Makers of bonded sportswear need a vision-guided gantry machine that lays reactive polyurethane (PUR) hot melt along the seams of cut cloth. The operator puts loose pieces of any colour on its table, and the machine finds and glues them. It stands in line with 800 mm sewing tables, in workshops that are full of lint and reach 35 °C.

A specialist maker will sell it through dealers. One technician must be able to roll it in, level it, and reach the drives with the moving axes in place. The glue comes in 300 ml aluminium cartridges, 47 mm in diameter and 215 mm long, with an M15 x 1.5 nipple, and is driven out by air. The customer hangs his own monitor on it.

The maker cuts, bends, welds, machines, coats and wires in house, and buys castings, mouldings, extrusions, printed parts, glass, springs and motion components.

| Target or limit | Value |
|---|---|
| Machines a year | 200 |
| Nozzle reach | 1,250 x 800 x 75 mm, of which 1,200 x 800 over the cloth |
| Speed, level / vertical | 1,000 / 250 mm/s |
| Tool carried | 5 kg |
| Glue dots | 200 a second |
| Glue temperature, store / outlet | 120 / 150 °C |
| Bead position | within 0.5 mm |
| Person leaning on the table | 300 N |
| Table height | 800 mm |
| Outline, monitor mount stowed | 2,250 x 1,450 x 2,100 mm |
| Mass | 450 kg at most |
| Supply | 220 V, 2.5 kW; air at 0.5 MPa |
| Monitor | VESA 75 or 100 |
| Openings and traps | ISO 13857, ISO 13854 |

---

**What the brief asks of the axes**

1. **Loads.** I allow 45 kg for everything that travels lengthwise (X), 16 kg of it for the head that crosses it (Y). To reach 1 m/s within 50 mm takes 1²/(2 x 0.05) = 10 m/s², so 450 N in X and 160 N in Y. Z mainly holds its tool: 5 x 9.81 = 49 N.

**Moving the nozzle, not the cloth**

2. **A travelling bridge over a fixed table.** A table that moved lengthwise would sweep 1,200 + 1,200 = 2,400 mm, and one that moved crosswise 800 + 800 = 1,600 mm. Both break the outline. It would also shake loose cloth.

3. **X guides under the deck.** Rails on top would collect lint and glue and stand in the operator's way. Two size 20 rails, 1,050 mm apart, lie under the deck, and a steel blade rises from each carriage through a slot. Each blade is necked to 3 mm, so edge trim can close the slot to 6 mm. If one neck took the head's whole 890 N peak over its 11 mm height, it would see 890 x 11/(140 x 3²/6) = 47 MPa.

4. **A middle support for the rails.** Up to 280 N of the moving weight rests on one rail tube (50 x 50 x 2.5). Over the full 1,794 mm it would sag FL³/48EI = 0.9 mm. A cross rail on two mullions cuts the longest span to 1,022 mm and the sag to 0.17 mm. Each rail seat is milled, with a shoulder, after the frame is welded, since welding distorts it.

**Keeping the bridge square**

5. **Two belts, one motor.** A single belt 479 mm off the middle would twist the bridge with 1,350 x 0.479 = 647 N m, or 2.5 kN sideways on each of the four blocks, which stand in pairs 130 mm apart. One 750 W servo therefore turns two 20 mm shafts through a 5:1 right-angle reducer with a through shaft. With the head at one end, the nearer belt takes 65% of the 32 N m peak: 21 N m, against couplings rated 30. The two shafts then differ in twist by about 0.07 mm at the belts.

6. **Belts, not screws.** In X, a 25 mm screw of 25 mm lead must turn at 2,400 rpm for 1 m/s, but over 1.5 m its safe whirling limit is about 1,500. Y gets a belt as well, so both are driven alike.

| Axis | Drive | Force, rated/peak | Speed at 3,000 rpm |
|---|---|---|---|
| X | 2.4 N m x 5, 30 teeth | 450/1,350 N | 1,500 mm/s |
| Y | 1.27 N m x 5, 24 teeth | 300/890 N | 1,200 mm/s |
| Z | 0.32 N m, 5 mm lead | 360/1,070 N | 250 mm/s |

The Y coupling is rated 26 N m against a peak of 3.8 x 5 x 0.9 = 17.

7. **The beam.** It is a 70 mm square 6063 extrusion with a hollow through which the Y belt returns. Under the head it sags 160 x 1,050³/(48 x 70,000 x 1.64 x 10⁶) = 0.03 mm. The nozzle hangs 158 mm to one side, so the head runs on two size 15 rails, one on top and one on the side. They take that moment as a couple.

8. **Z on a ball screw with a brake.** An air cylinder wouldn't hold every height. The screw runs back under load, so the motor has a spring-applied brake. The nozzle stops 2 mm over the glass.

9. **Ends of travel.** At peak force the bridge stops from 1 m/s in 17 mm and the head in 9. The X limit sensors sit 5 mm past the range and the buffers at least 50. In Y it is 4 and 20.

**Seeing cloth of any colour**

10. **Light from below.** Seen against light, a piece shows its outline whatever its colour. The table is 10 mm toughened frosted glass over two LED panels. It rests on eight screw pads along its long edges, 790 mm apart, and sags 5qL⁴/384EI = 0.2 mm in the middle.

11. **Two cameras.** One 20-megapixel camera over 1,200 x 800 mm gives 0.22 mm a pixel, and two, 670 mm apart, give 0.18. They sit on a fixed portal, with the lenses 140 mm above the top of the passing head.

**Hot glue on a cool slide**

12. **Two heated zones.** A sleeve keeps the cartridge at 120 °C and a manifold feeds a bought 200 Hz jet valve at 150 °C. A 10 mm heat break parts them. An 8 mm insulator backs the manifold and passes about 0.3 x 0.00355/0.008 x 115 = 15 W. The screws and dowels through it add up to about 45 W more, against a 200 W heater. Conical washers take up the manifold's growth, and the dowel next to the valve fixes the nozzle.

13. **Changing cartridges.** A PTFE adapter goes onto the cold nipple at the bench, so the cartridge simply pushes in. The cap's seal leaves the cartridge before the cap ring's thread lets go, so the pressure vents first.

**Making 200 a year**

- Frame: S235 tube, sawn, drilled and welded. The tubes under the posts and the belt idlers get welded sleeves where bolts pass through.
- Panels, decks, posts and covers: laser-cut and bent sheet. No press tools are needed.
- Carriages, plates, blocks and manifold: milled 6061, most shaped to be cut from two sides.
- Shafts, pins, idlers and the cartridge's cap: turned. Each idler's tread and bearing seat are cut in one chucking, so they run true.
- Beam: 221 m of one section a year, about 1.7 t, enough for its own die.
- Head's connector hood: PA12, printed, because its stepped hollow form would otherwise need a mould.
- Bought: servos, reducers, guides, belts, pulleys, ball screw, valve, heaters, cameras, monitor arm, chains, feet and castors.

**Cables and air**

An upright plate behind the rear doors carries most of the electrics. Cables for bridge and head run through one chain in a trough behind the table and a second on the bridge. Loops carry them on to the slide. The stop buttons set the Z brake, vent the glue pressure and make the drives brake X and Y and halt Z; 0.2 s later they cut the drives' power.

**Assembly and service**

1. Weld the frame, mill the rail seats, coat; fit floor, castors and feet.
2. Slide in the wired electrical plate.
3. Fit the X rails, drive, idlers, carriages and belts.
4. Fit lights, pads, front and side walls, and deck.
5. Build the bridge on the bench and set it on the blades.
6. Build up head, Z axis and hot unit; lay in the chains and close the head.
7. Set the pads to an indicator on the head, then lay the glass.
8. Erect the portal; fit the rear wall and the deck's back strip.

The deck is parted along the blade slots, so its strips lift off with the bridge in place. Both end blocks of the beam open for the Y belt.

**Check against the brief**

- Reach: met, 1,250 x 800 x 75 mm.
- Speed: met, 1,500 and 1,200 against 1,000 mm/s level; Z, with 250 against 250, has no margin.
- Tool: met; even the whole head's 16 x 9.81 = 157 N is below Z's rated 360 N.
- Dots: to be tested with glue; the valve is rated at 200 Hz.
- Temperatures: to be tested. 150 °C is too hot for common grades of phenolic laminate, so the insulator and the heat break are silicone-glass laminate, which costs more, and its grade must be proved. Up to 60 W also flows into the slide, whose guides must be checked for heat.
- Bead position: to be tested. At 865 mm a 10 mm lens needs a sensor about 9.4 mm deep to see the whole field; the camera's must still be specified.
- Leaning load: to be tested on the glass and on the front sill between its brackets.
- Table height: met, 800 mm.
- Outline: to be checked with the guard. Without it the machine takes up about 2,005 x 1,310 x 1,845 mm over arm and cable loops.
- Mass: to be weighed. I estimate 350 to 390 kg without the guard. At 450 kg, two castors in a diagonal can carry 225 kg each on an uneven floor. They are rated 150, so stronger ones are needed.
- Rolling in and levelling by one technician: not shown; the push must be measured.
- Lint and 35 °C: open. The cabinet's heat must be worked out with lint on the fans' filters.
- Supply: not shown. The motors' rated output, the heaters and the 24 V supply add up to 1,850 W, which leaves 650 W for losses, the monitor and the mains outlet. The losses must be worked out and the outlet fused for the rest. Glue flow at 0.5 MPa needs a trial.
- Monitor: met, with holes for VESA 75 and 100; the arm's load limit must be stated. The arm must be swung out to the left at work, or a wide monitor stands in the head's way, so it needs a stop.
- Openings and traps: missed. The blade slots are 6 mm and 100 mm stays free at each post within the working range, enough for a hand, but an arm needs 120, the chain's slot is 66 mm wide, and on the beam the head closes to 20 mm from its buffers. The guard called for below must put all three out of reach.
- Drives reached with the axes in place: met, with the bridge pushed to the right. The left deck lifts off the X motor, and the rear doorways lead to the servo drives.

I kept the work area open for loading, so nothing stops a hand from meeting the moving head. The machine must not be sold without a guard that opens only once the axes stand still and lets them start only when it is shut, with the stop and push buttons on the posts still in reach from outside. It will slow loading, and its mass and its room beside the monitor arm have to be worked out. The guard isn't in the model yet. X and Y have no brakes, and would coast to their buffers if an emergency stop cut their power at once. The safety relay therefore first has the motion card brake both axes, which at 10 m/s² takes 1/10 = 0.1 s from full speed, and cuts the drives' power after 0.2 s. The card must halt Z at the same time, or its motor pushes against the closed brake until then. If the mains fails, X and Y may still coast to their buffers. If the computer fails, the drives may run on for those 0.2 s, at full speed 1,000 x 0.2 = 200 mm, before the axes coast. The guard's lock must hold through both, and the buffers be sized for a drive that still pushes. The light panels span 744 mm, so the edges of the 800 mm field rely on spilled light. They must be widened, and thin white cloth tried on them.

design.py (build123d, millimetres) builds the pieces and their assembly, and ends with product, the parts list, where each made piece names the folder of its shop programs. Its other words: bodies: what moves as one, the first standing still; joins: how the copies of a body hold; joints: a tree, each at 0 in the pose drawn; stops: copies that meet at the end of a range; loops: pins that close a linkage; couples: gears, screws, belts and cables; cables: drawn only; order: each copy with the way it comes from, and how far; show: about six seconds of the product at work; carries: the load of its use; yearly: how many are made in a year; spec: the ratings, loads, sizes and flows of such a product; drives: what moves each axis; tools: tool points with their payload. Part 1 of 6:

FILE: design.py
"""Vision-guided gantry dispenser for PUR hot melt: a cabinet with a backlit glass table, a belt-driven bridge, a heated jet valve on a ball-screw slide, and a portal with two cameras."""

import math
from collections import defaultdict, namedtuple

from build123d import *


# ---------------------------------------------------------------- sizes

# Cabinet
LENGTH, WIDTH, TABLE, SKIRT = 1900, 1300, 800, 108
SKIN, DECK, FLOOR_T, BRACKET_T = 1.5, 2, 1, 2  # sheet thicknesses
PANEL_H, PANEL_FLANGE, FLANGE_NOTCH, SEAM, CUT_R = TABLE - DECK - SKIRT, 45, 4, 0.5, 3
PANEL_PLAY = 2  # the walls slide over the frame with this much room, which shims take up at each skirt screw
RECESS_X, RECESS_Z, RECESS_W, RECESS_H, RECESS_DEEP = -675, 430, 135, 330, 35
DOORWAY_W, DOORWAY_H, DOORWAY_Z, DOOR_PIER, DOOR_GAP, DOOR_LIP = 640, 480, 410, 100, 3, 15
DOOR_HINGES, LOCK_IN, LOCK_FLATS = 320, 45, 16
FAN_Y, FAN_Z, FAN_HOLE, FAN_FRAME, FAN_SCREWS = (-300, 400), 400, 124, 150, 136
AIR_SET, AIR_SET_AT, AIR_PORT_OUT, AIR_WAYS = (120, 130, 75), (-85, 450), 47, [(100, 0), (-100, 0), (-100, 40)]  # outside on the left wall; ways for air in, air out and the valve's lead

# Welded frame
TUBE, TUBE_WALL, TUBE_R, END_RAIL_H, BEARER_H, VENT_D = 50, 2.5, 5, 80, 30, 4.5
END_SLEEVE, RAIL_SLEEVE, SLEEVE_PLAY = 14, 12, 0.1  # tubes welded in where bolts pass right through
FRAME_LO, FRAME_HI = SKIRT + SKIN + PANEL_PLAY + FLOOR_T, TABLE - DECK - SKIN
LEG_X, LEG_Y = LENGTH / 2 - 2 * SKIN - TUBE / 2, WIDTH / 2 - 2 * SKIN - TUBE / 2
LONG_RAIL, CROSS_RAIL = 2 * LEG_X - TUBE, 2 * LEG_Y - TUBE
SILL = FRAME_LO + TUBE  # top of the lower rails
RAIL_TUBE_TOP = FRAME_HI - END_RAIL_H
MULLION_X, END_MULLION_Y, PLATE_POST_Y = -150, 70, 200
BEARER_TOP, BEARER_PITCH, BEARER_SIDE = 698, 420, 14
PLATE_T, CORNER_REACH, CORNER_CUT, CASTOR_IN, CASTOR_BOLTS = 10, 135, 45, 92, 56
FOOT_THREAD, FOOT_D, FOOT_NECK, FOOT_H, SOLE_T, WHEEL_D, WHEEL_AXLE = 16, 80, (48, 60), 160, 12, 75, (-28, -62.5)

# Table
GLASS_X, GLASS_Y, GLASS_L, GLASS_W, GLASS_T, GLASS_GAP = 140, -55, 1260, 880, 10, 2
WELL_X, WELL_Y = [(at - size / 2 - GLASS_GAP, at + size / 2 + GLASS_GAP) for at, size in ((GLASS_X, GLASS_L), (GLASS_Y, GLASS_W))]
GLASS_STRIP_H = 8
DECK_LIP, DECK_LIP_L, SLOT_L, SLOT_W = 20, 1780, 1710, 18
TRIM_W, TRIM_T, SLOT_CLEAR = 13, 1.5, 6
STIFFENER, STIFFENER_Y = (25, 15, 1.5, 3), 518.3  # height, width, wall and corner
DECK_PROP_X, DECK_PROP_L, DECK_PROP_SCREWS = -440, 560, 250
SILL_ARM, SILL_LEG, SILL_ARM_Z = (20, 52), (74, 112), 771  # from the rail's middle toward the glass
CHAIN_SLOT_L, CHAIN_SLOT_Y = 1740, (530, 596)
JACK_Y, PILLAR_Y = 395, (-390, -130, 130, 390)  # from the middle of a bearer
LIGHT_L, LIGHT_W, LIGHT_T, LIGHT_SCREWS = 1250, 370, 10, 320
CUP_AT, CUP_D, CUP_DEEP, CUP_RIM, CUP_WALL = (-526, 335), 40, 30, 48, 1.5  # purge cup

# Portal
MID_Y = -30  # middle of portal and gantry
POST_W, POST_D, POST_T, POST_LIP, PORTAL_TOP, LINTEL_H, LINTEL_R = 50, 120, 2, 20, 1720, 40, 4
POST_X, POST_Z = (LENGTH - POST_W) / 2, FRAME_HI  # the posts stand on the frame itself
POST_H = PORTAL_TOP - LINTEL_H - POST_Z
POST_BOLTS, POST_WAY, COVER_SCREW_Z = (18, 84), 25, range(50, 900, 200)
STOP_Z, STOP_HOLE, BUTTON_Z, BUSH_D, BUSH_HOLE = 1185, 22.3, (1135, 1010, 855), 19, 19.2  # 22.3: IEC 60947-5-1 panel hole
CAMERA_PITCH, CAMERA_Z, CAMERA_W, CAMERA_H, LENS_D, LENS_L, LENS_HOLE, CAMERA_LEAD = 670, 1727, 29, 42, 36, 62, 40, 95
CAMERA_POST, CAMERA_TOE, CAMERA_SCREWS, CAMERA_GROOVE, CAMERA_GROOVE_Z = (20, 60, 80), (20, 6), 20, (10, 7), (17, 39, 53, 67)
FOCUS_HOLE, FOCUS_HOLES = 25, 44  # finger and thumb reach each lens's rings and lock screws through the beam's back
GROMMET_HOLE, MONITOR_LEAD_Z = 17, 1185

# Monitor arm
ARM_OUT, ARM_Z, ARM_PLATE_T, ARM_PIVOT, ARM_PIN, ARM_PLAY = 45, 1255, 6, 16, 6, 0.1
SHOULDER_TURN, ELBOW_TURN, ARM_LIFT, ARM_SWIVEL, ARM_TILT = -110, 108, 45, 4, 8
LOWER_ARM, LOWER_ARM_W, LOWER_ARM_H, UPPER_ARM, ARM_FORK = 95, 40, 30, 135, 24
LIFT_PIN, LINK_PIN = (12, 34), (12, -20)  # out and up: the upper arm's pin from the elbow's foot
SWIVEL_AT, SWIVEL_D, SWIVEL_H, TILT_OUT, TILT_D, TILT_W = (76, 26), 34, 36, 36, 26, 18
VESA_W, VESA_T, VESA_OUT, VESA_RIVETS = 115, 3, 22, [(0, 0), (-15, -6)]

# Profile rails: rail width, height, waist, screw, counterbore and its depth; block top, underside, width, length, steel length, holes along and across, thread depth
Guide = namedtuple("Guide", "w h waist screw head sink top gap wide long steel along across deep")
SIZE_20 = Guide(20, 17.5, 14.6, 5, 9.5, 8.5, 30, 4.6, 44, 77.5, 50.5, 36, 32, 6)
SIZE_15 = Guide(15, 15, 11, 4, 7.5, 5.3, 28, 4.3, 34, 61.4, 39.4, 26, 26, 5)
RAIL_PITCH = 60
SHOULDER_W, SHOULDER_H = 4, 2  # each long rail is pushed against a shoulder that is milled with its seat

# AC servos: frame, length, flange, pilot, bolt circle, screw, shaft and its length, encoder cap
Servo = namedtuple("Servo", "frame long flange pilot circle screw shaft out cap")
X_SERVO, Y_SERVO, Z_SERVO = Servo(80, 125, 8, 70, 90, 6, 19, 35, 22), Servo(60, 102, 8, 50, 70, 5, 14, 30, 18), Servo(40, 115, 5, 30, 46, 4, 8, 25, 18)

# HTD 5M belts and 6001 bearings
BELT_PITCH, BELT_W, BELT_T, X_TEETH, Y_TEETH, REDUCTION = 5, 25, 1.7, 30, 24, 5
X_HUB_D, Y_HUB_D = 38, 30
X_PULLEY_D, Y_PULLEY_D, PULLEY_L, PULLEY_RIM, PULLEY_CHEEK, PULLEY_HUB = 46.6, 37, 30, 3, 1.5, 10
KEY_Z = 1 - PULLEY_HUB  # middle of a key, from the middle of its pulley
BEARING_BORE, BEARING_D, BEARING_W, BEARING_LIP = 12, 28, 8, 23
K5, N7 = 0.01, -0.02  # the fits of journals and seats
JOURNAL, BEARING_SEAT = BEARING_BORE + K5, BEARING_D + N7
JAW_L, JAW_W, JAW_T, JAW_SCREWS, JAW_GROOVE, JAW_TEETH, JAW_GRIP = 100, 41, 8, (90, 33), (3.2, 2.2), 16, 20
PIN_COLLAR, SPACER_L = 16, PULLEY_L - PULLEY_CHEEK - 2 * BEARING_W
LEAD_IN, PRESS, SLIP, EDGE_R, MILL_R = 0.5, 0.04, 0.02, 3, 6.5  # chamfer; interference; play; outside and inside corners of milled pieces
CIRCLIP_GROOVE, PIN_NOSE, PIN_SEAT = (11.5, 1.1), 3.5, 36  # DIN 471 for a 12 mm shaft

# X axis
BRIDGE_X, X_RANGE, GAUGE = 165, (-850, 400), 1050  # 1200 over the glass and 50 on to the purge cup; ISO 13854: 100 stay free for a hand at each post
X_RAIL_L, X_RAIL_X, SEAT_W, SEAT_T = 1620, BRIDGE_X + sum(X_RANGE) / 2, 30, 10
X_RAIL_Z = RAIL_TUBE_TOP + SEAT_T
CARRIAGE_Z, CARRIAGE_L, CARRIAGE_T, CARRIAGE_Y, X_BLOCKS = X_RAIL_Z + SIZE_20.top, 210, 12, (-23, 24), 130
SENSOR_FLAG, FLAG_BAR, FLAG_SCREWS = 16, (12, 30), 160  # the front carriage is this much wider, and a bar under it reaches down to the sensors, clear of the frame's steel
X_BELT_IN, X_JAW_X, SHAFT_X, IDLER_X = 46, 20, -830, 845  # the belts run this far inside the rails
SHAFT_Z = CARRIAGE_Z - BELT_T - X_PULLEY_D / 2
SHAFT_D, SHAFT_FROM, SHAFT_TO, X_KEY, PILLOW_Y = 20, 88, 498, (6, 32, 3.5), (150, 425)  # DIN 6885 key: width, length, depth in the shaft
PILLOW_H, PILLOW_L, PILLOW_W, PILLOW_FOOT, PILLOW_BOLTS = 33.3, 127, 38, 14, 95  # UCP204
REDUCER_CUBE, REDUCER_L, REDUCER_BOLTS = 90, 125, (70, 108)
BED_TOP, BED_W, BED_WINDOW = SHAFT_Z - REDUCER_CUBE / 2, 130, (80, 200)
RISER_T = REDUCER_CUBE / 2 - PILLOW_H
IDLER_BLOCK, IDLER_POST, IDLER_BOLTS, TENSIONERS, TAKE_UP = ((-70, 40), 40, 30), (12, 54), (-44, 17), (24, 37), 8
BLADE_L, BLADE_T, BLADE_SCREWS, DOWELS, DOWEL_D, DOWEL_L = 140, 12, 30, 76, 5, 24
BLADE_NECK, BLADE_NECK_Z, BLADE_TENON, BLADE_PLAY = 3, (793, 804), 18, 0.2
X_BUFFER, X_BUFFER_Z = (25, 25), 768
BUFFER_SEAT_H = X_BUFFER_Z + X_BUFFER[0] / 2 - RAIL_TUBE_TOP
X_STRIKER, X_STRIKER_W, X_STRIKER_SCREWS = (-32, 30), 22, (-24, -9)  # from the carriage's end
# Past each end of the range: the limit sensor at 5, the buffers at 50, the rails' end at 81. From 1 m/s the 45 kg bridge brakes in 17, or squeezes the buffers by 16
X_ENDS, X_LIMIT, X_HOME = [BRIDGE_X + end + s * CARRIAGE_L / 2 for s, end in zip((-1, 1), X_RANGE)], 5, 45
SENSOR, SENSOR_SCREWS, X_SENSOR_X, X_SENSOR_OUT, SENSOR_GAP = (28, 12, 26), 18, (X_ENDS[0] - X_LIMIT, X_ENDS[0] + X_HOME, X_ENDS[1] + X_LIMIT), 35, 2
SENSOR_BRACKET, SENSOR_BRACKET_SCREWS = (40, 22, 28), 20

# Bridge
FOOT_Z, FOOT_L, FOOT_Y, FOOT_T, FOOT_R, FOOT_SCREWS = 805, 160, (-35, 20), 55, 8, 120
FOOT_POCKET = (96, 39, 32)
FOOT_PLATE_Y, FOOT_PLATE_T, SADDLE_W, SADDLE_Y, SADDLE_T = 85, 10, 86, 115, 20
PACKER_W, PACKER_T, BEAM_SCREWS, BEAM_SCREW_Y = 76, 15, 30, 60
FOOT_DOWEL_Y, FOOT_DOWEL_IN, BEAM_DOWEL_L, BEAM_DOWEL_IN = -22, 14, 50, 10
BLADE_Z = CARRIAGE_Z + CARRIAGE_T
BLADE_H = FOOT_Z + BLADE_TENON - BLADE_Z
SADDLE_Z = FOOT_Z + FOOT_T + FOOT_PLATE_T
BEAM, BEAM_Y, BEAM_Z = 70, (-520, 585), SADDLE_Z + SADDLE_T + PACKER_T
BEAM_TOP = BEAM_Z + BEAM
BEAM_PORTS = [(-26, 9), (-26, 31), (-26, 53), (-5, 9)]
BEAM_VOID = [(-18, 17, 4), (26, 17, 4), (26, 61, 4), (-18, 61, 4)]
Y_RAIL_L, Y_RAIL_Y, SIDE_RAIL_UP, Y_BLOCKS = 1000, -19, 9, 63
Y_PULLEY_X, Y_BELT_UP, Y_IDLER_Y, Y_DRIVE_Y = BRIDGE_X + 24, 47, -545, 615
END_BLOCK_X, END_BLOCK_H, END_BLOCK_L = (-62, 30), 77, 62  # x from the pulleys' axes
END_COVER_T, END_COVER_SCREWS = 8, [(-34, 69), (-34, 24), (22, 12), (24, 71)]
POCKET_W, POCKET_H, POCKET_R, END_GRIP = 48, 44, 8.5, 53
FORK_Y, FORK_BACK, FORK_GAP, FORK_PLAY = (-33, 16), 10, 32, 0.2
Y_SHAFT_D, Y_SHAFT_Z, Y_BEARING_Z, Y_KEY, SPIGOT = 14, (8, 106), (9, 67), (5, 32, 3), 2
HOUSING_H, HOUSING_D, HOUSING_BORE, HOUSING_FLANGE, HOUSING_SCREWS, HOUSING_WINDOW, HOUSING_WINDOW_Z = 64, 59, 42, 10, 36, (16, 46), 30
Y_REDUCER_H, Y_REDUCER_OUT, PILOT_H, Y_COUPLING = 72, 32, 3, (40, 50)
HEAD_Y, Y_RANGE = GLASS_Y, (-370, 430)
# Past each end of the range: the limit sensor at 4, the buffer at 20, the rails' end at 32 or more. From 1 m/s the 16 kg head brakes in 9, or squeezes the buffer by 9
Y_LIMIT, Y_HOME, OVERRUN = 4, 50, 20
Y_SENSOR_X, Y_FLAG = -26, (17, 100)  # the flag is the narrow edge of the carriage roof
Y_ENDS = [HEAD_Y + end + s * Y_FLAG[1] / 2 for s, end in zip((-1, 1), Y_RANGE)]
Y_SENSOR_Y = (Y_ENDS[0] - Y_LIMIT, Y_ENDS[0] + Y_HOME, Y_ENDS[1] + Y_LIMIT)
Y_BUFFER, Y_BUFFER_UP, Y_STOP, Y_STOP_X, Y_STOP_SCREWS, STRIKER = (20, 25), 14, (16, 41, 24), 29, (21, 34), (16, 24, 25)

# Head
Z_RANGE = (-75, 0)
HEAD_X, HEAD_W, HEAD_Z, HEAD_SEAM, HEAD_GAP, HEAD_R = (162, 400), 190, (875, 1222), 296, 1.5, 50
HEAD_IN = HEAD_W - 2 * SKIN
HEAD_NOTCH, HEAD_HINGE_Z, HEAD_LIP, CATCH_Z = (247, 1018), (948, 1152), 13, 1010
KNOB_AT, KNOB, VENT, VENT_Z = (325, 1050), (25, 22), (32, 4), range(1150, 1210, 10)  # on the door's far side
FACE_X, FACE_T, FACE_W, FACE_Z = BRIDGE_X + BEAM / 2 + SIZE_15.top, 12, 124, (878, 1208)  # the upright carriage plate
FACE_SLOT_W, FACE_SLOT_Z = 32, 1085
ROOF_X, ROOF_Z = BRIDGE_X - BEAM / 2, BEAM_TOP + SIZE_15.top  # the level carriage plate
BACK_T, BACK_Z, BACK_WINDOW = 8, (ROOF_Z + FACE_T, FACE_Z[1] + FACE_T), ((56, 83), (1105, 1145))
HOSE_HOLE, HOSE_Z, AIR_TEE = 12, 1045, (20, 34, 36)
COVER_BRACKET_Z, COVER_BRACKET_H, COVER_BRACKET_LEGS, COVER_BRACKET_WAYS = 1130, 172, (22, 45.5), [(18.5, 18), (18.5, -6)]
SCREW_X, SCREW_D, SCREW_LEAD, SCREW_JOURNAL, SCREW_END = 208, 12, 5, (10, 28), (8, 15)
NUT_D, NUT_Z, NUT_BRACKET_T, NUT_RING, NUT_NECK, NUT_CIRCLE = 24, 1172, 25, (35, 42), 28, 32
THRUST_W, THRUST_H, THRUST_D, THRUST_FLOOR, THRUST_SCREWS, THRUST_LIP, TAIL_BEARING = 64, 26, 26, 8, 52, 21, (8, 22, 7)
MOUNT_W, MOUNT_H, MOUNT_FLANGE, MOUNT_WINDOW = 42, 54, 8, (14, 30)
Z_MOTOR_Z = BACK_Z[1] + THRUST_H + MOUNT_H
Z_RAIL_L, Z_RAIL_Z, Z_BLOCK_Z = 206, 981, (986, 1048)
Z_OVERRUN, THRUST_NIP, TAIL_FLOAT = 1, 0.3, 1  # to each stop screw; gap under the motor mount, whose spigot clamps the outer rings; room for the screw to grow
SLIDE_X, SLIDE_T, SLIDE_Y, SLIDE_Z = FACE_X + FACE_T + SIZE_15.top, 10, (-22, 45), (895, NUT_Z + NUT_BRACKET_T)
TOWER_W, TOWER_D, TOWER_H = 50, 70, 253  # a rectangular tube round the Z motor
TOWER_OPENING, TOWER_NOTCH, NOTCH_R, TOWER_SCREWS = THRUST_W + 2, 38, 5.5, 52
CHEEK_FOOT, CHEEK_KNEE, CHEEK_TOP = 46, (51, 53), (30, 73)  # out from the tower's axis, and up
CHEEK_SCREWS, CHEEK_SCREW_Z, CHEEK_GRIP = 30, (12, 47), 9
TOWER_LAP, TOWER_CAP_T, TOWER_CAP_R, TOWER_RIM, PRINT_PLAY = 14, 2.7, 4, 3, 0.3
TOWER_CAP_W, TOWER_CAP_D = [side + 2 * (PRINT_PLAY + TOWER_CAP_T) for side in (TOWER_W, TOWER_D)]
TOWER_HOOD = [(TOWER_LAP, TOWER_CAP_W / 2, TOWER_CAP_D / 2), (38, 26, 31), (44, 22, 22)]  # height, right side and back of each section
TOWER_TURRET = [(36, 0, 8), (61, 0, 2), (64, -4, -3)]
TOWER_VENT, TOWER_VENT_Z = (36, 3), (22, 28, 34)
SOCKET_PITCH, SOCKET_Z, PLUG_SPLAY, BRAKE_SOCKET_AT = 24, 29, (0, 38), (-18, 53)  # the angled plugs hang so many degrees off plumb
M12_SOCKET, M8_SOCKET = (16, 9, 18, 12), (8, 7, 10, 8)  # IEC 61076-2: fixing thread and its length, flats, coupling thread
TOWER_LEADS = {"Motor": M12_SOCKET, "Encoder": M12_SOCKET, "Brake": M8_SOCKET}
SOCKET_COLLAR, SOCKET_OUT, PLUG_ELBOW, PLUG_TAIL, BRAKE_PLUG_L = 3, 11, 22, 30, 42
HOOD_WAYS, LEAD_HOLE = [(-17, -48), (44, -48), (-17, 48)], 20  # where the motor's, the encoder's and the brake's lead go into the head
Z_LEAD_OUT, Z_ENCODER_OUT = (5, 90), (10, -5)
REGULATOR_AT, AIR_TEE_AT, JUNCTION_AT = (-130, 1105), (-62, 1112), (-5, 1122)  # y and z on the head's back

# Hot unit
INSULATOR_T, MANIFOLD, MANIFOLD_H, MANIFOLD_SCREWS, SLEEVE_SCREWS = 8, 74, 48, (28, 32), 44
VALVE_BACK, VALVE_EARS, NOZZLE_Z, PORT_Z, PORT_D, NEEDLE_LIFT = 10, 31, 877, 23, 3.5, 0.5
NOZZLE_X, HOT_Y = SLIDE_X + SLIDE_T + INSULATOR_T + MANIFOLD / 2, HEAD_Y - VALVE_BACK - MANIFOLD / 2
CARTRIDGE_D, CARTRIDGE_L, NIPPLE_D, NIPPLE_L, FINE_PITCH = 47, 215, 15, 10, 1.5  # 300 ml cartridge with an M15 x 1.5 nipple
MANIFOLD_TOP, MANIFOLD_DOWELS, DOWEL_SLOT, SPRING_PACK = SLIDE_Z[0] + MANIFOLD_H, 60, 7, (5.3, 11, 3)
ADAPTER_D, ADAPTER_H, ADAPTER_BORE, NIPPLE_SEAL = 40, 15, 4, (15.4, 1.5)  # seat of an 11 x 2 O-ring under the nipple's end
SOCKET_D, SOCKET_DEEP, STEM, STEM_GROOVE = 12, 14.5, (11.8, 14), (9.5, 9, 2)  # the PTFE stem has room to swell; groove: diameter, depth under the shoulder, width
CARTRIDGE_Z, CARTRIDGE_PROUD, BREAK_T = MANIFOLD_TOP + ADAPTER_H, 26, 10
SLEEVE_Z, SLEEVE_BORE, SLEEVE_D, SLEEVE_FOOT = MANIFOLD_TOP + BREAK_T, 48, 56, 32
SLEEVE_H = CARTRIDGE_Z + CARTRIDGE_L - CARTRIDGE_PROUD - SLEEVE_Z
CAP_PITCH, CAP_GRIP, CAP_THREAD_L, RELIEF = 3, 9, 14, 3
CAP_D, CAP_T, CAP_BOSS, CAP_NOSE, CAP_GROOVE = 50, 4, (11.95, 13), (45.8, 10), (42, 3, 3.3)  # groove: diameter, depth under the flange, width
CAP_RING_D, CAP_RING_T, CAP_RING_HOLE, CAP_RING_PLAY, FLUTES = 72, 6, 12.5, 0.2, (10, 16, 2.5, 30)  # flutes: count, diameter, depth, length
BAND_T, BAND_Z, BAND_OUTLET, JACKET_BORE, JACKET_H = 3, (34, 134), (14, 14, 42), 60, 144  # outlet: width, height, reach from the axis
HEATER_D, HEATER_L, HEATER_TAB, CUTOUT_UP, EARTH_UP, HEATER_Y, CUTOUT_Y = 6.5, 60, 9, 22, 7, -12, 14
GUARD_T, GUARD_AIR, GUARD_X, GUARD_Z, GUARD_BEVEL, GUARD_HOLE = 1, 3, 393, (889, 949), 30, 26
GUARD_Y = (HOT_Y - MANIFOLD / 2 - GUARD_AIR - HEAD_Y, SLIDE_Y[1])  # inside, from the nozzle

# Cable chains, 25 x 38 inside
LINK, LINK_H, LINK_W, LINK_FLOOR, LINK_SCREW, LINK_TURN = 40, 35, 54, 18.5, (27, 20), (-1, 31)  # a link turns to R75
Y_CHAIN_X, X_CHAIN_Y, X_CHAIN_Z = 83, 565, (628, 868)
X_TRAY_X, X_TRAY_W, X_TRAY_LIP, X_TRAY_TOP, TRAY_WALL_TOP = (-118, 890), 80, 25, TABLE - DECK - STIFFENER[0], 744  # the tray's back carries the rear deck; tray, wall and slot floor shut the chain's slot off from the cabinet
X_TRAY_SCREWS, DRIVER_WAY, TRAY_WAY, TRAY_WAY_X, SLOT_FLOOR_Y, SLOT_FLOOR_DROP = 270, 10, (56, 40), -60, (514, 592), 32
Y_TRAY_Y, Y_TRAY_W, Y_TRAY_H = (-578, 480), 64, 16
X_ANCHOR, Y_ANCHOR_W, Y_ANCHOR_H, Y_ANCHOR_T = (80, 40), 44, 50, 5

# Electrics
BOARD_PLATE_X, BOARD_PLATE_Z, BOARD_PLATE_L, BOARD_PLATE_H, BOARD_PLATE_LIP = -70, 410, 1140, 400, 15
DEVICE_Y, LOW_ROW, HIGH_ROW, TAB = PLATE_POST_Y + TUBE / 2 + BRACKET_T, 330, 505, 3
DIN_X, TERMINALS_X, DIN_L, RELAY_X, SUPPLY_X, PCB_X = -310, -324, 290, (-135, -85), 75, 330
POWER_SUPPLY = (215, 115, 30)
TRUNK_Y, TRUNK_W, TRUNK_H = 460, 170, 40
PCB_L, PCB_W, PCB_T, PCB_SCREWS, PCB_LIFT = 140, 90, 1.6, (130, 80), 10
PCB_INPUTS, PCB_OUTPUTS, PCB_SUPPLY, PCB_HEADER = [(x, 36) for x in range(-48, 49, 16)], [(x, -36) for x in (-32, -16, 0)], (-52, -36), (36, -36)  # its connectors

# Metric threads: coarse pitch, clearance hole, counterbore
PITCH = {3: 0.5, 4: 0.7, 5: 0.8, 6: 1, 8: 1.25, 10: 1.5, 15: FINE_PITCH, 16: 2}
CLEARANCE = {3: 3.4, 4: 4.5, 5: 5.5, 6: 6.6, 8: 9, 10: 11}
COUNTERBORE = {3: 6.5, 4: 7.5, 5: 9.5, 6: 11, 8: 15}
TAP_DRILL = {3: 2.5, 4: 3.3, 5: 4.2, 6: 5, 8: 6.8, 10: 8.5, 15: 13.5, 16: 14}

# Threads in thin walls. Rivet nuts in tubes: hole, length, plain length before the thread. Clinch nuts in sheet: hole, body, height
RIVET_NUT = {4: (6.1, 10, 4), 5: (7.1, 12, 5), 6: (9.1, 14, 5)}
CLINCH_NUT = {3: (4.2, 6.3, 1.5), 4: (5.4, 7.9, 2)}

# ---------------------------------------------------------------- layout

X, Y, Z = Vector(1, 0, 0), Vector(0, 1, 0), Vector(0, 0, 1)
ACROSS, UPRIGHT, TURNED = Rot(0, 0, 90), Rot(0, -90, 0), Rot(0, 0, 180)
SIDES = (-1, 1)
AT, BODY = defaultdict(list), {}  # the places of each piece; the body that carries each copy


def facing(origin, z, x=None):
    return Location(Plane(origin, x_dir=x, z_dir=z))


def grid(a, b, at=(0, 0)):
    """The corners of an a by b pattern; a pair if one of them is 0."""
    return sorted({(at[0] + i * a / 2, at[1] + j * b / 2) for i in SIDES for j in SIDES})


def row(count, pitch):
    return [(k - (count - 1) / 2) * pitch for k in range(count)]


def rail_holes(length):
    return row((length - 14) // RAIL_PITCH + 1, RAIL_PITCH)


def flange_holes(servo):
    corners = grid(servo.circle / math.sqrt(2), servo.circle / math.sqrt(2))
    return corners[::3] if servo is Z_SERVO else corners


def place(piece, body, *places):
    """Adds copies of a piece to a body, and gives their names."""
    names = [f"{piece}-{len(AT[piece]) + k + 1}" for k in range(len(places))]
    AT[piece] += places
    BODY.update(dict.fromkeys(names, body))
    return names


def on(piece, *offsets):
    return [at * offset for at in AT[piece] for offset in offsets or [Pos()]]


def every(*pieces):
    return [f"{piece}-{k + 1}" for piece in pieces for k in range(len(AT[piece]))]


def at_rails(x, z):
    """A place over the front and the rear X rail, each with its +y toward the glass."""
    return [Pos(x, MID_Y - GAUGE / 2, z), Pos(x, MID_Y + GAUGE / 2, z) * TURNED]


def at_shafts(out, x=SHAFT_X, way=1):
    """A place on each side of the gantry's middle, at the height of the cross shafts, with +z outward (way -1: inward) and +x up."""
    return [facing((x, MID_Y + s * out, SHAFT_Z), Y * s * way, Z) for s in SIDES]


def in_recess(x, z):
    return facing((RECESS_X + x, RECESS_DEEP - WIDTH / 2, z), -Y, X)


def on_plate(x, z, lift=0):
    return facing((x, DEVICE_Y + lift, z), Y, -X)


# Frame
BEARER_X = [GLASS_X + x for x in row(4, BEARER_PITCH)]
CORNERS = [Pos(i * LEG_X, j * LEG_Y, 0) * Rot(0, 0, 90 * k) for k, (i, j) in enumerate([(-1, -1), (1, -1), (1, 1), (-1, 1)])]
place("Leg", "frame", *[Pos(*corner, (FRAME_LO + FRAME_HI) / 2) * UPRIGHT for corner in grid(2 * LEG_X, 2 * LEG_Y)])
place("Long rail", "frame", *[Pos(0, s * LEG_Y, SILL - TUBE / 2) * Rot(180, 0, 0) for s in SIDES], *[Pos(0, s * LEG_Y, FRAME_HI - TUBE / 2) for s in SIDES])
place("Lower end rail", "frame", *[Pos(s * LEG_X, 0, SILL - TUBE / 2) * ACROSS for s in SIDES])
place("Upper end rail", "frame", Pos(-LEG_X, 0, FRAME_HI - END_RAIL_H / 2) * ACROSS)
place("Idler end rail", "frame", Pos(LEG_X, 0, FRAME_HI - END_RAIL_H / 2) * ACROSS)
place("Cross rail", "frame", *[Pos(x, 0, SILL - TUBE / 2) * ACROSS for x in BEARER_X[::2]])
place("Middle rail", "frame", Pos(MULLION_X, 0, RAIL_TUBE_TOP - 1.5 * TUBE) * ACROSS)
place("Mullion", "frame", *[Pos(MULLION_X, s * LEG_Y, (FRAME_LO + FRAME_HI) / 2) * UPRIGHT for s in SIDES])
place("End mullion", "frame", *[Pos(s * LEG_X, END_MULLION_Y, (SILL + RAIL_TUBE_TOP) / 2) * UPRIGHT for s in SIDES])
place("Front rail tube", "frame", Pos(0, MID_Y - GAUGE / 2, RAIL_TUBE_TOP - TUBE / 2))
place("Rear rail tube", "frame", Pos(0, MID_Y + GAUGE / 2, RAIL_TUBE_TOP - TUBE / 2))
place("Bearer", "frame", *[Pos(x, MID_Y, BEARER_TOP - BEARER_H / 2) * Rot(0, 0, 90 if x > GLASS_X else -90) for x in BEARER_X])
place("Plate post", "frame", *[Pos(x, PLATE_POST_Y, (SILL + BEARER_TOP - BEARER_H) / 2) * UPRIGHT for x in BEARER_X[::2]])
place("Rail seat", "frame", *at_rails(X_RAIL_X, RAIL_TUBE_TOP))
place("Sill bracket", "frame", *[at for x in BEARER_X for at in at_rails(x, BEARER_TOP)])
place("Drive bed", "frame", Pos(SHAFT_X, MID_Y, BED_TOP - PLATE_T))
place("Corner plate", "frame", *[corner * Pos(0, 0, FRAME_LO - PLATE_T) for corner in CORNERS])
place("Levelling foot", "frame", *CORNERS)
place("Foot sole", "frame", *on("Levelling foot"))
place("Foot nut", "frame", *on("Levelling foot", facing((0, 0, FRAME_LO - PLATE_T), -Z)))
place("Castor plate", "frame", *[Pos((at * Pos(CASTOR_IN, CASTOR_IN, 0)).position) * Rot(0, 0, 90 if at.position.Y < 0 else -90) for at in AT["Corner plate"]])
for k, at in enumerate(AT["Castor plate"], 1):
    place("Castor fork", f"castor {k}", at)
    place("Castor wheel", f"wheel {k}", at * facing((WHEEL_AXLE[0], 0, WHEEL_AXLE[1]), Y))

# Panels, doors and table
place("Floor", "frame", Pos(0, 0, FRAME_LO - FLOOR_T))
place("Front panel", "frame", Pos(0, -WIDTH / 2, SKIRT))
place("Rear panel", "frame", Pos(0, WIDTH / 2, SKIRT) * TURNED)
place("Left panel", "frame", Pos(-LENGTH / 2, 0, SKIRT) * Rot(0, 0, -90))
place("Right panel", "frame", Pos(LENGTH / 2, 0, SKIRT) * ACROSS)
place("Switch box", "frame", in_recess(0, RECESS_Z))
place("Door stop", "frame", facing((MULLION_X, WIDTH / 2 - SKIN, DOORWAY_Z), -Y, X))
for k, s in enumerate(SIDES, 1):
    at = facing((MULLION_X + s * (DOOR_PIER / 2 + DOORWAY_W - DOOR_GAP / 2), WIDTH / 2, DOORWAY_Z), Z * s, X * -s)
    lock = at * facing((DOORWAY_W - DOOR_GAP / 2 - LOCK_IN, 0, 0), -Y, X)
    place("Door", f"door {k}", at)
    place("Hinge leaf", "frame", *[at * Pos(0, 0, z) for z in row(2, DOOR_HINGES)])
    place("Hinge flap", f"door {k}", *[at * Pos(0, 0, z) for z in row(2, DOOR_HINGES)])
    place("Lock barrel", f"door {k}", lock)
    place("Lock nut", f"door {k}", lock * facing((0, 0, -SKIN), -Z))
    place("Lock plug", f"lock {k}", lock)
    place("Lock cam", f"lock {k}", lock)
place("Filter fan", "frame", *[facing((-LENGTH / 2, y, FAN_Z), -X, Y) for y in FAN_Y])
place("Air set", "frame", facing((-LENGTH / 2, *AIR_SET_AT), -X, -Y))
place("Wall grommet", "frame", *on("Air set", *[Pos(*way) for way in AIR_WAYS]))
SLOT_DECKS = ("Front sill", "Front deck", "Rear sill", "Rear deck")
for deck in (*SLOT_DECKS, "Back strip", "Left deck", "Right deck"):
    place(deck, "frame", Pos(0, 0, TABLE))
place("Deck stiffener", "frame", Pos(0, STIFFENER_Y, TABLE - DECK - STIFFENER[0] / 2))
place("Slot trim", "frame", *[at * turn * Pos(0, SLOT_W / 2, 0) for at in at_rails(0, TABLE) for turn in (Pos(), TURNED)])
place("Glass", "frame", Pos(GLASS_X, GLASS_Y, TABLE - GLASS_T))
place("Glass strip", "frame", *on("Glass", Pos(0, 0, GLASS_T / 2)))
place("Jack pad", "frame", *on("Bearer", *[Pos(s * JACK_Y, BEARER_SIDE, BEARER_H / 2) for s in SIDES]))
JACK_NUTS = place("Nut M8", "frame", *on("Jack pad"))
JACK_LOCKS = place("Nut M8", "frame", *on("Jack pad", facing((0, 0, -BEARER_H), -Z)))
place("Deck pillar", "frame", *[at * Pos(y, -BEARER_SIDE, BEARER_H / 2) for at in AT["Bearer"][::3] for y in PILLAR_Y])
place("Light panel", "frame", *[Pos(GLASS_X, MID_Y + y, BEARER_TOP) for y in row(2, LIGHT_W + 4)])
place("Purge cup", "frame", Pos(*CUP_AT, TABLE))

# Switch recess
place("Breaker", "frame", in_recess(0, 564))
place("Main switch plate", "frame", in_recess(0, 499))
place("Main switch body", "frame", *on("Main switch plate"))
place("Main switch knob", "main switch", *on("Main switch plate"))
place("Mains inlet", "frame", in_recess(-24, 445))
place("Mains outlet", "frame", in_recess(-24, 405))
place("Data socket", "frame", *[in_recess(*p) for p in grid(44, 45, (-12, 340))])
place("Air inlet", "frame", in_recess(24, 285))
place("Air inlet nut", "frame", *on("Air inlet", facing((0, 0, -SKIN), -Z)))

# Portal
POSTS = [Pos(-POST_X, MID_Y, POST_Z) * TURNED, Pos(POST_X, MID_Y, POST_Z)]  # +x outward
place("Left post", "frame", POSTS[0])
place("Right post", "frame", POSTS[1])
place("Post plate", "frame", *[at * Pos(0, 0, z) for at in POSTS for z in (0, POST_H - PLATE_T)])
place("Post grommet", "frame", *[facing((s * LEG_X, MID_Y, RAIL_TUBE_TOP), -Z) for s in SIDES])
place("Post foot bush", "frame", *[Pos(s * LEG_X, MID_Y, POST_Z + PLATE_T) for s in SIDES])
place("Post head bush", "frame", *[facing((s * LEG_X, MID_Y, POST_Z + POST_H - PLATE_T), -Z) for s in SIDES])
place("Post cover", "frame", *[at * Pos(-POST_W / 2, 0, 0) for at in POSTS])
place("Portal beam", "frame", Pos(0, MID_Y, PORTAL_TOP - LINTEL_H / 2))
place("Beam cap", "frame", *on("Portal beam", *[facing((s * (LENGTH / 2 - POST_T), 0, 0), X * s, Y) for s in SIDES]))
place("Camera", "frame", *[Pos(GLASS_X + x, MID_Y, CAMERA_Z) for x in row(2, CAMERA_PITCH)])
place("Lens", "frame", *on("Camera"))
place("Camera bracket", "frame", *on("Camera", Pos(-CAMERA_W / 2, 0, PORTAL_TOP - CAMERA_Z)))
place("Grommet", "frame", *on("Camera", Pos(CAMERA_LEAD, 0, PORTAL_TOP - CAMERA_Z)), facing((-LENGTH / 2, MID_Y, MONITOR_LEAD_Z), -X))
for k, s in enumerate(SIDES, 1):
    at = facing((s * POST_X, MID_Y - POST_D / 2, STOP_Z), -Y, X)
    place("Stop button body", "frame", at)
    place("Stop button head", f"stop {k}", at)
    place("Stop button nut", "frame", at)
    place("Stop button contacts", "frame", at)
place("Push button", "frame", *[facing((-POST_X, MID_Y - POST_D / 2, z), -Y, X) for z in BUTTON_Z])
place("Push button nut", "frame", *on("Push button", facing((0, 0, -POST_T), -Z)))
place("Arm mount", "frame", Pos(-LENGTH / 2 - ARM_OUT, MID_Y, ARM_Z))
place("Lower arm", "lower arm", *on("Arm mount", Rot(0, 0, SHOULDER_TURN)))
place("Elbow knuckle", "elbow knuckle", *on("Lower arm", Pos(LOWER_ARM, 0, LOWER_ARM_H) * Rot(0, 0, ELBOW_TURN)))
LIFT_AT, LINK_AT = [Pos(x, 0, z) for x, z in (LIFT_PIN, LINK_PIN)]
place("Upper arm", "upper arm", *on("Elbow knuckle", LIFT_AT * Rot(0, -ARM_LIFT, 0)))
place("Parallel link", "parallel link", *on("Elbow knuckle", LIFT_AT * LINK_AT * Rot(0, -ARM_LIFT, 0)))
place("Wrist knuckle", "wrist knuckle", *on("Upper arm", Pos(UPPER_ARM, 0, 0) * Rot(0, ARM_LIFT, 0)))
place("Tilt knuckle", "tilt knuckle", *on("Wrist knuckle", Pos(SWIVEL_AT[0], 0, SWIVEL_AT[1]) * Rot(0, 0, ARM_SWIVEL)))
place("Monitor plate", "monitor plate", *on("Tilt knuckle", Pos(0, -TILT_OUT, SWIVEL_H / 2) * Rot(ARM_TILT, 0, 0)))
place("Plate rivet", "monitor plate", *on("Monitor plate", *[facing((x, -VESA_OUT - VESA_T, z), -Y) for x, z in VESA_RIVETS]))
place("Video plug", "wrist knuckle", Pos(-816, -146, 942))
place("Monitor power plug", "wrist knuckle", Pos(-836, -126, 950))

# X axis
BELT_OUT = GAUGE / 2 - X_BELT_IN
place("X rail", "frame", *at_rails(X_RAIL_X, X_RAIL_Z))
place("X block", "bridge", *[at for x in row(2, X_BLOCKS) for at in at_rails(BRIDGE_X + x, X_RAIL_Z)])
place("X reducer", "frame", Pos(SHAFT_X, MID_Y, SHAFT_Z))
place("X reducer output", "cross shaft", *on("X reducer"))
place("X reducer input", "X rotor", *on("X reducer"))
place("X motor", "frame", facing((SHAFT_X + REDUCER_L, MID_Y, SHAFT_Z), X, -Y))
place("X encoder", "frame", *on("X motor"))
place("X rotor", "X rotor", *on("X motor"))
place("Cross shaft", "cross shaft", *at_shafts(SHAFT_FROM))
place("X coupling", "cross shaft", *at_shafts(SHAFT_FROM - 1))
place("X pulley", "cross shaft", *at_shafts(BELT_OUT))
place("X key", "cross shaft", *on("X pulley", Pos(0, 0, KEY_Z)))
place("Bearing riser", "frame", *[Pos(SHAFT_X, MID_Y + s * y, BED_TOP) for s in SIDES for y in PILLOW_Y])
place("Pillow block", "frame", *on("Bearing riser", Pos(0, 0, RISER_T)))
place("Pillow insert", "cross shaft", *[at_shafts(y)[k] for k in (0, 1) for y in PILLOW_Y])
place("X belt", "frame", *[facing((SHAFT_X, MID_Y + s * BELT_OUT, SHAFT_Z), Y, X) for s in SIDES])
place("Idler block", "frame", *[Pos(IDLER_X, MID_Y + y, RAIL_TUBE_TOP) for y in row(2, GAUGE)])
IDLERS = {"X idler 1": ("frame", at_shafts(BELT_OUT, IDLER_X, -1)[0]), "X idler 2": ("frame", at_shafts(BELT_OUT, IDLER_X, -1)[1]),
          "Y idler": ("bridge", facing((Y_PULLEY_X, Y_IDLER_Y, BEAM_Z + Y_BELT_UP), -Z))}
for name, (carrier, at) in IDLERS.items():
    seats = [at * Pos(0, 0, z) for z in (PULLEY_CHEEK - PULLEY_L / 2, PULLEY_L / 2 - BEARING_W)]
    place(name[:7], name, at)
    place(name[:7] + " pin", carrier, at)
    place("Bearing outer ring", name, *seats)
    place("Bearing inner ring", carrier, *seats)
    place("Idler spacer", carrier, seats[0] * Pos(0, 0, BEARING_W))
place("Circlip", "frame", *on("X idler", Pos(0, 0, PULLEY_L / 2)))
place("X buffer", "frame", *[facing((x, MID_Y + y, X_BUFFER_Z), way) for x, way in ((TUBE / 2 - LEG_X, X), (IDLER_X + IDLER_BLOCK[0][0], -X)) for y in row(2, GAUGE)])
place("Sensor bracket", "frame", *[Pos(x, MID_Y - GAUGE / 2 - TUBE / 2, CARRIAGE_Z - FLAG_BAR[1] - SENSOR_GAP - SENSOR[2]) for x in X_SENSOR_X])
X_SENSORS = place("Travel sensor", "frame", *on("Sensor bracket", Pos(0, TUBE / 2 - X_SENSOR_OUT, 0)))
place("X chain tray", "frame", Pos(sum(X_TRAY_X) / 2, MID_Y + GAUGE / 2 + TUBE / 2, X_CHAIN_Z[0] - LINK_FLOOR - BRACKET_T))
place("Tray wall", "frame", *on("X chain tray"))
place("Tray grommet", "frame", facing((TRAY_WAY_X, X_CHAIN_Y, X_CHAIN_Z[0] - LINK_FLOOR), Z, Y))
place("Slot floor", "frame", Pos(0, 0, TABLE - DECK - STIFFENER[0]))
place("Deck prop", "frame", facing((DECK_PROP_X, MID_Y + GAUGE / 2 + TUBE / 2, RAIL_TUBE_TOP - TUBE / 2), Y, -X))

# Bridge
CARRIAGES = ("Front carriage", "Rear carriage")
for name, at in zip(CARRIAGES, at_rails(BRIDGE_X, CARRIAGE_Z)):
    place(name, "bridge", at)
X_JAWS = place("Belt jaw", "bridge", *[at * Pos(0, X_BELT_IN, -JAW_T) for at in at_rails(BRIDGE_X + X_JAW_X, CARRIAGE_Z)])
place("X striker", "bridge", *[at * turn * Pos(CARRIAGE_L / 2, 0, 0) for at in at_rails(BRIDGE_X, X_BUFFER_Z) for turn in (Pos(), TURNED)])
place("Sensor flag", "bridge", *on("Front carriage", Pos(0, CARRIAGE_Y[0] - SENSOR_FLAG + FLAG_BAR[0] / 2, -FLAG_BAR[1] / 2)))
place("Blade", "bridge", *at_rails(BRIDGE_X, BLADE_Z))
place("Dowel", "bridge", *on("Blade", *[Pos(x, 0, -DOWEL_L / 2) for x in row(2, DOWELS)]))
place("Bridge foot", "bridge", *at_rails(BRIDGE_X, FOOT_Z))
place("Foot plate", "bridge", *at_rails(BRIDGE_X, FOOT_Z + FOOT_T))
place("Saddle", "bridge", *at_rails(BRIDGE_X, SADDLE_Z))
place("Packer", "bridge", *on("Saddle", Pos(0, 0, SADDLE_T)))
FOOT_DOWELS, BEAM_DOWELS = grid(FOOT_SCREWS, 0, (0, FOOT_DOWEL_Y)), grid(BEAM_SCREWS, 0, (0, BEAM_SCREW_Y))
place("Foot dowel", "bridge", *on("Foot plate", *[Pos(*p, -FOOT_DOWEL_IN) for p in FOOT_DOWELS]))
place("Beam dowel", "bridge", *on("Packer", *[Pos(*p, PACKER_T + BEAM_DOWEL_IN - BEAM_DOWEL_L) for p in BEAM_DOWELS]))
place("Bridge beam", "bridge", Pos(BRIDGE_X, 0, BEAM_Z))
place("Y rail", "bridge", facing((BRIDGE_X, Y_RAIL_Y, BEAM_TOP), Z, Y), facing((BRIDGE_X + BEAM / 2, Y_RAIL_Y, BEAM_Z + SIDE_RAIL_UP), X, Y))
place("Y block", "head", *on("Y rail", *[Pos(HEAD_Y - Y_RAIL_Y + y, 0, 0) for y in row(2, Y_BLOCKS)]))
place("Front end block", "bridge", Pos(Y_PULLEY_X, BEAM_Y[0], BEAM_Z))
place("Rear end block", "bridge", Pos(Y_PULLEY_X, BEAM_Y[1], BEAM_Z))
place("End cover", "bridge", *[Pos(Y_PULLEY_X, y + s * (END_BLOCK_L + END_COVER_T / 2), BEAM_Z) for s, y in zip(SIDES, BEAM_Y)])
place("Idler fork", "bridge", Pos(Y_PULLEY_X, Y_IDLER_Y, BEAM_Z + Y_BELT_UP))
place("Shim ring", "bridge", *on("Y idler", Pos(0, 0, PULLEY_L / 2)))
place("Y shaft", "Y shaft", Pos(Y_PULLEY_X, Y_DRIVE_Y, BEAM_Z) * Rot(0, 0, -90))
place("Bearing outer ring", "bridge", *on("Y shaft", *[Pos(0, 0, z) for z in Y_BEARING_Z]))
place("Bearing inner ring", "Y shaft", *on("Y shaft", *[Pos(0, 0, z) for z in Y_BEARING_Z]))
place("Y pulley", "Y shaft", *on("Y shaft", Pos(0, 0, Y_BELT_UP)))
place("Y key", "Y shaft", *on("Y pulley", Pos(0, 0, KEY_Z)))
place("Y coupling", "Y shaft", *on("Y shaft", Pos(0, 0, Y_SHAFT_Z[1] + 2)))
place("Coupling housing", "bridge", Pos(Y_PULLEY_X, Y_DRIVE_Y, BEAM_Z + END_BLOCK_H))
place("Y reducer", "bridge", *on("Coupling housing", Pos(0, 0, HOUSING_H)))
place("Y reducer output", "Y shaft", *on("Y reducer"))
place("Y reducer input", "Y rotor", *on("Y reducer"))
place("Y motor", "bridge", *on("Y reducer", Pos(0, 0, Y_REDUCER_H)))
place("Y encoder", "bridge", *on("Y motor"))
place("Y rotor", "Y rotor", *on("Y motor"))
place("Y belt", "bridge", facing((Y_PULLEY_X, Y_IDLER_Y, BEAM_Z + Y_BELT_UP), Z, Y))
place("Y stop", "bridge", *[facing((BRIDGE_X + Y_STOP_X, HEAD_Y + end + s * (STRIKER[0] / 2 + OVERRUN + Y_BUFFER[1]), BEAM_TOP), Z, X * s) for s, end in zip(SIDES, Y_RANGE)])
place("Y buffer", "bridge", *on("Y stop", facing((0, 0, Y_BUFFER_UP), -Y)))
Y_SENSORS = place("Travel sensor", "bridge", *[Pos(BRIDGE_X + Y_SENSOR_X, y, BEAM_TOP) * ACROSS for y in Y_SENSOR_Y])
place("Y chain tray", "bridge", Pos(Y_CHAIN_X, 0, SADDLE_Z))
place("X chain anchor", "bridge", Pos(BRIDGE_X, X_CHAIN_Y, X_CHAIN_Z[1] + LINK_FLOOR))

# Head
Y_BELT_BACK = Y_PULLEY_X + Y_PULLEY_D / 2 + BELT_T
place("Carriage plate", "head", facing((FACE_X, HEAD_Y, FACE_Z[0]), X, Z))  # +x up, +y to the front
place("Carriage roof", "head", Pos(SCREW_X, HEAD_Y, ROOF_Z))
place("Belt block", "head", facing((Y_BELT_BACK, HEAD_Y, BEAM_Z + Y_BELT_UP), X, Y))
Y_JAW = place("Belt jaw", "head", *on("Belt block", Pos(0, 0, -JAW_T)))
place("Back plate", "head", facing((HEAD_X[0], HEAD_Y, BACK_Z[0]), X, Y))
place("Head plate", "head", Pos(SCREW_X, HEAD_Y, FACE_Z[1]))
place("Thrust block", "head", Pos(SCREW_X, HEAD_Y, BACK_Z[1]))
place("Z motor mount", "head", *on("Thrust block", Pos(0, 0, THRUST_H)))
place("Z motor", "head", Pos(SCREW_X, HEAD_Y, Z_MOTOR_Z))
place("Z encoder", "head", *on("Z motor"))
place("Z rotor", "Z rotor", *on("Z motor"))
place("Ball screw", "Z rotor", *on("Thrust block", Pos(0, 0, THRUST_FLOOR)))
place("Thrust bearing outer ring", "head", *on("Ball screw", Pos(), Pos(0, 0, BEARING_W)))
place("Thrust bearing inner ring", "Z rotor", *on("Thrust bearing outer ring"))
place("Bearing lock nut", "Z rotor", *on("Ball screw", Pos(0, 0, 2 * BEARING_W)))
place("Z coupling", "Z rotor", *on("Ball screw", Pos(0, 0, SCREW_JOURNAL[1] + SCREW_END[1] + 2)))
place("Tail bearing outer ring", "head", *on("Carriage roof", Pos(0, 0, FACE_T - TAIL_BEARING[2])))
place("Tail bearing inner ring", "Z rotor", *on("Tail bearing outer ring"))
place("Z rail", "head", facing((FACE_X + FACE_T, HEAD_Y, Z_RAIL_Z), X, Z))
Z_SENSOR = place("Travel sensor", "head", facing((FACE_X + FACE_T, HEAD_Y + 28, SLIDE_Z[1] - 5), X, Z))
STOP_NUT = place("Nut M5", "head", Pos(FACE_X + FACE_T / 2, HEAD_Y, FACE_SLOT_Z))
TOP_STOP_NUT = place("Nut M5", "head", facing((FACE_X + FACE_T / 2, HEAD_Y, FACE_Z[1]), -Z))
place("Cover bracket", "head", *[facing((FACE_X + FACE_T, HEAD_Y + s * HEAD_IN / 2, COVER_BRACKET_Z), Z * -s, X) for s in SIDES])
HEAD_GROMMETS = place("Grommet", "head", *on("Cover bracket", *[facing((BRACKET_T, *way), X) for way in COVER_BRACKET_WAYS]))
place("Head cover", "head", Pos(HEAD_SEAM, HEAD_Y, HEAD_Z[0]))
place("Head cover side", "head", *on("Head cover"))
place("Head door", "head door", *on("Head cover"))

place("Door lid", "head door", Pos(HEAD_SEAM, HEAD_Y, HEAD_Z[1] - SKIN))
place("Door knob", "head door", facing((KNOB_AT[0], HEAD_Y + HEAD_W / 2, KNOB_AT[1]), Y))
place("Hinge leaf", "head", *[Pos(HEAD_SEAM, HEAD_Y - HEAD_W / 2, z) for z in HEAD_HINGE_Z])
place("Hinge flap", "head door", *AT["Hinge leaf"][-2:])
place("Door catch", "head", facing((HEAD_SEAM + HEAD_GAP / 2, HEAD_Y + HEAD_IN / 2, CATCH_Z), -Y, X))
place("Tower shroud", "head", Pos(SCREW_X, HEAD_Y, HEAD_Z[1]))
place("Tower cheek", "head", *on("Tower shroud", Pos(), TURNED))
place("Tower cap", "head", *on("Tower shroud", Pos(0, 0, TOWER_H - TOWER_LAP)))
place("Hood grommet", "head", *on("Tower shroud", *[Pos(*way) for way in HOOD_WAYS]))
for lead, x, splay in zip(("Motor", "Encoder"), row(2, SOCKET_PITCH), PLUG_SPLAY):
    place(f"{lead} socket", "head", *on("Tower cap", facing((x, -TOWER_CAP_D / 2, SOCKET_Z), -Y, -Z)))
    place(f"{lead} plug", "head", *on(f"{lead} socket", Rot(0, 0, splay)))
    place("Socket nut", "head", *on(f"{lead} socket", facing((0, 0, -TOWER_CAP_T), -Z, X)))
place("Brake socket", "head", *on("Tower cap", facing((TOWER_TURRET[0][1], *BRAKE_SOCKET_AT), X, Y)))
place("Brake plug", "head", *on("Brake socket"))
place("Brake socket nut", "head", *on("Brake socket", facing((0, 0, -TOWER_CAP_T), -Z, X)))
place("Regulator", "head", Pos(HEAD_X[0], *REGULATOR_AT))
place("Regulator knob", "head", *on("Regulator"))
place("Gauge", "head", *on("Regulator", facing((-25, -20, 0), -Y, X)))
place("Gauge hand", "head", *on("Gauge"))
place("Junction box", "head", facing((HEAD_X[0], *JUNCTION_AT), -X, -Y))
place("Air tee", "head", facing((HEAD_X[0], *AIR_TEE_AT), -X, -Y))

# Z slide
place("Z block", "slide", *on("Z rail", *[Pos(z - Z_RAIL_Z, 0, 0) for z in Z_BLOCK_Z]))
place("Z plate", "slide", facing((SLIDE_X, HEAD_Y, SLIDE_Z[0]), X, Z))
place("Nut bracket", "slide", Pos(SCREW_X, HEAD_Y, NUT_Z))
place("Ball nut", "slide", *on("Nut bracket"))
place("Insulator", "slide", facing((SLIDE_X + SLIDE_T, HOT_Y, SLIDE_Z[0] + MANIFOLD_H / 2), X, Y))
place("Manifold", "slide", Pos(NOZZLE_X, HOT_Y, SLIDE_Z[0]))
place("Manifold dowel", "slide", *on("Insulator", *[Pos(y, 0, (INSULATOR_T - DOWEL_L) / 2) for y in row(2, MANIFOLD_DOWELS)]))
place("Heat break", "slide", Pos(NOZZLE_X, HOT_Y, MANIFOLD_TOP))
place("Heater sleeve", "slide", Pos(NOZZLE_X, HOT_Y, SLEEVE_Z))
place("Band heater", "slide", *on("Heater sleeve"))
place("Sleeve jacket", "slide", *on("Heater sleeve", Pos(0, 0, SLEEVE_FOOT)))
place("Cartridge adapter", "slide", *on("Heat break"))
place("Stem seal", "slide", *on("Cartridge adapter", Pos(0, 0, -STEM_GROOVE[1] - STEM_GROOVE[2] / 2)))
place("Glue cartridge", "slide", Pos(NOZZLE_X, HOT_Y, CARTRIDGE_Z))
place("Nipple seal", "slide", *on("Glue cartridge", Pos(0, 0, -NIPPLE_L - NIPPLE_SEAL[1] / 2)))
place("Air cap", "slide", *on("Glue cartridge", Pos(0, 0, CARTRIDGE_L)))
place("Cap seal", "slide", *on("Air cap", Pos(0, 0, -CAP_GROOVE[1] - CAP_GROOVE[2] / 2)))
place("Cap ring", "slide", *on("Air cap", Pos(0, 0, CAP_T)))
CAP_CLIP = place("Circlip", "slide", *on("Cap ring", Pos(0, 0, CAP_RING_T + CAP_RING_PLAY)))
place("Air elbow", "slide", *on("Air cap", Pos(0, 0, CAP_BOSS[1]) * Rot(0, 0, 165)))
place("Heater", "slide", *on("Manifold", facing((MANIFOLD / 2, HEATER_Y, PORT_Z), X, -Y)))
place("Thermal cut-out", "slide", *on("Manifold", facing((MANIFOLD / 2, CUTOUT_Y, PORT_Z), X, Z)), *on("Heater sleeve", facing((MANIFOLD / 2, 0, CUTOUT_UP), X, Z)))
for part in ("Valve body", "Nozzle", "Stroke adjuster", "Piston housing", "Valve solenoid"):
    place(part, "slide", Pos(NOZZLE_X, HEAD_Y, NOZZLE_Z))
place("Valve needle", "needle", *on("Valve body"))
place("Port seal", "slide", facing((NOZZLE_X, HEAD_Y - VALVE_BACK + 0.6, SLIDE_Z[0] + PORT_Z), Y))
place("Slide terminals", "slide", facing((SLIDE_X + SLIDE_T, HEAD_Y + 28, 1125), X, Y))
place("Thermocouple socket", "slide", facing((SLIDE_X + SLIDE_T, HEAD_Y + 34, 1060), X, Y))
place("Heat guard", "slide", Pos(0, HEAD_Y, GUARD_Z[0]))
place("Guard floor", "slide", *on("Heat guard"))

# Electrical plate: each screwed unit with its place, width, height and depth; each rail unit with its x
DEVICES = {"X drive": (-140, HIGH_ROW, 70, 160, 150), "Y drive": (-60, HIGH_ROW, 50, 160, 150), "Z drive": (10, HIGH_ROW, 42, 160, 150),
           "Computer": (190, HIGH_ROW, 240, 160, 130), "Mains filter": (-570, LOW_ROW, 60, 90, 40)}
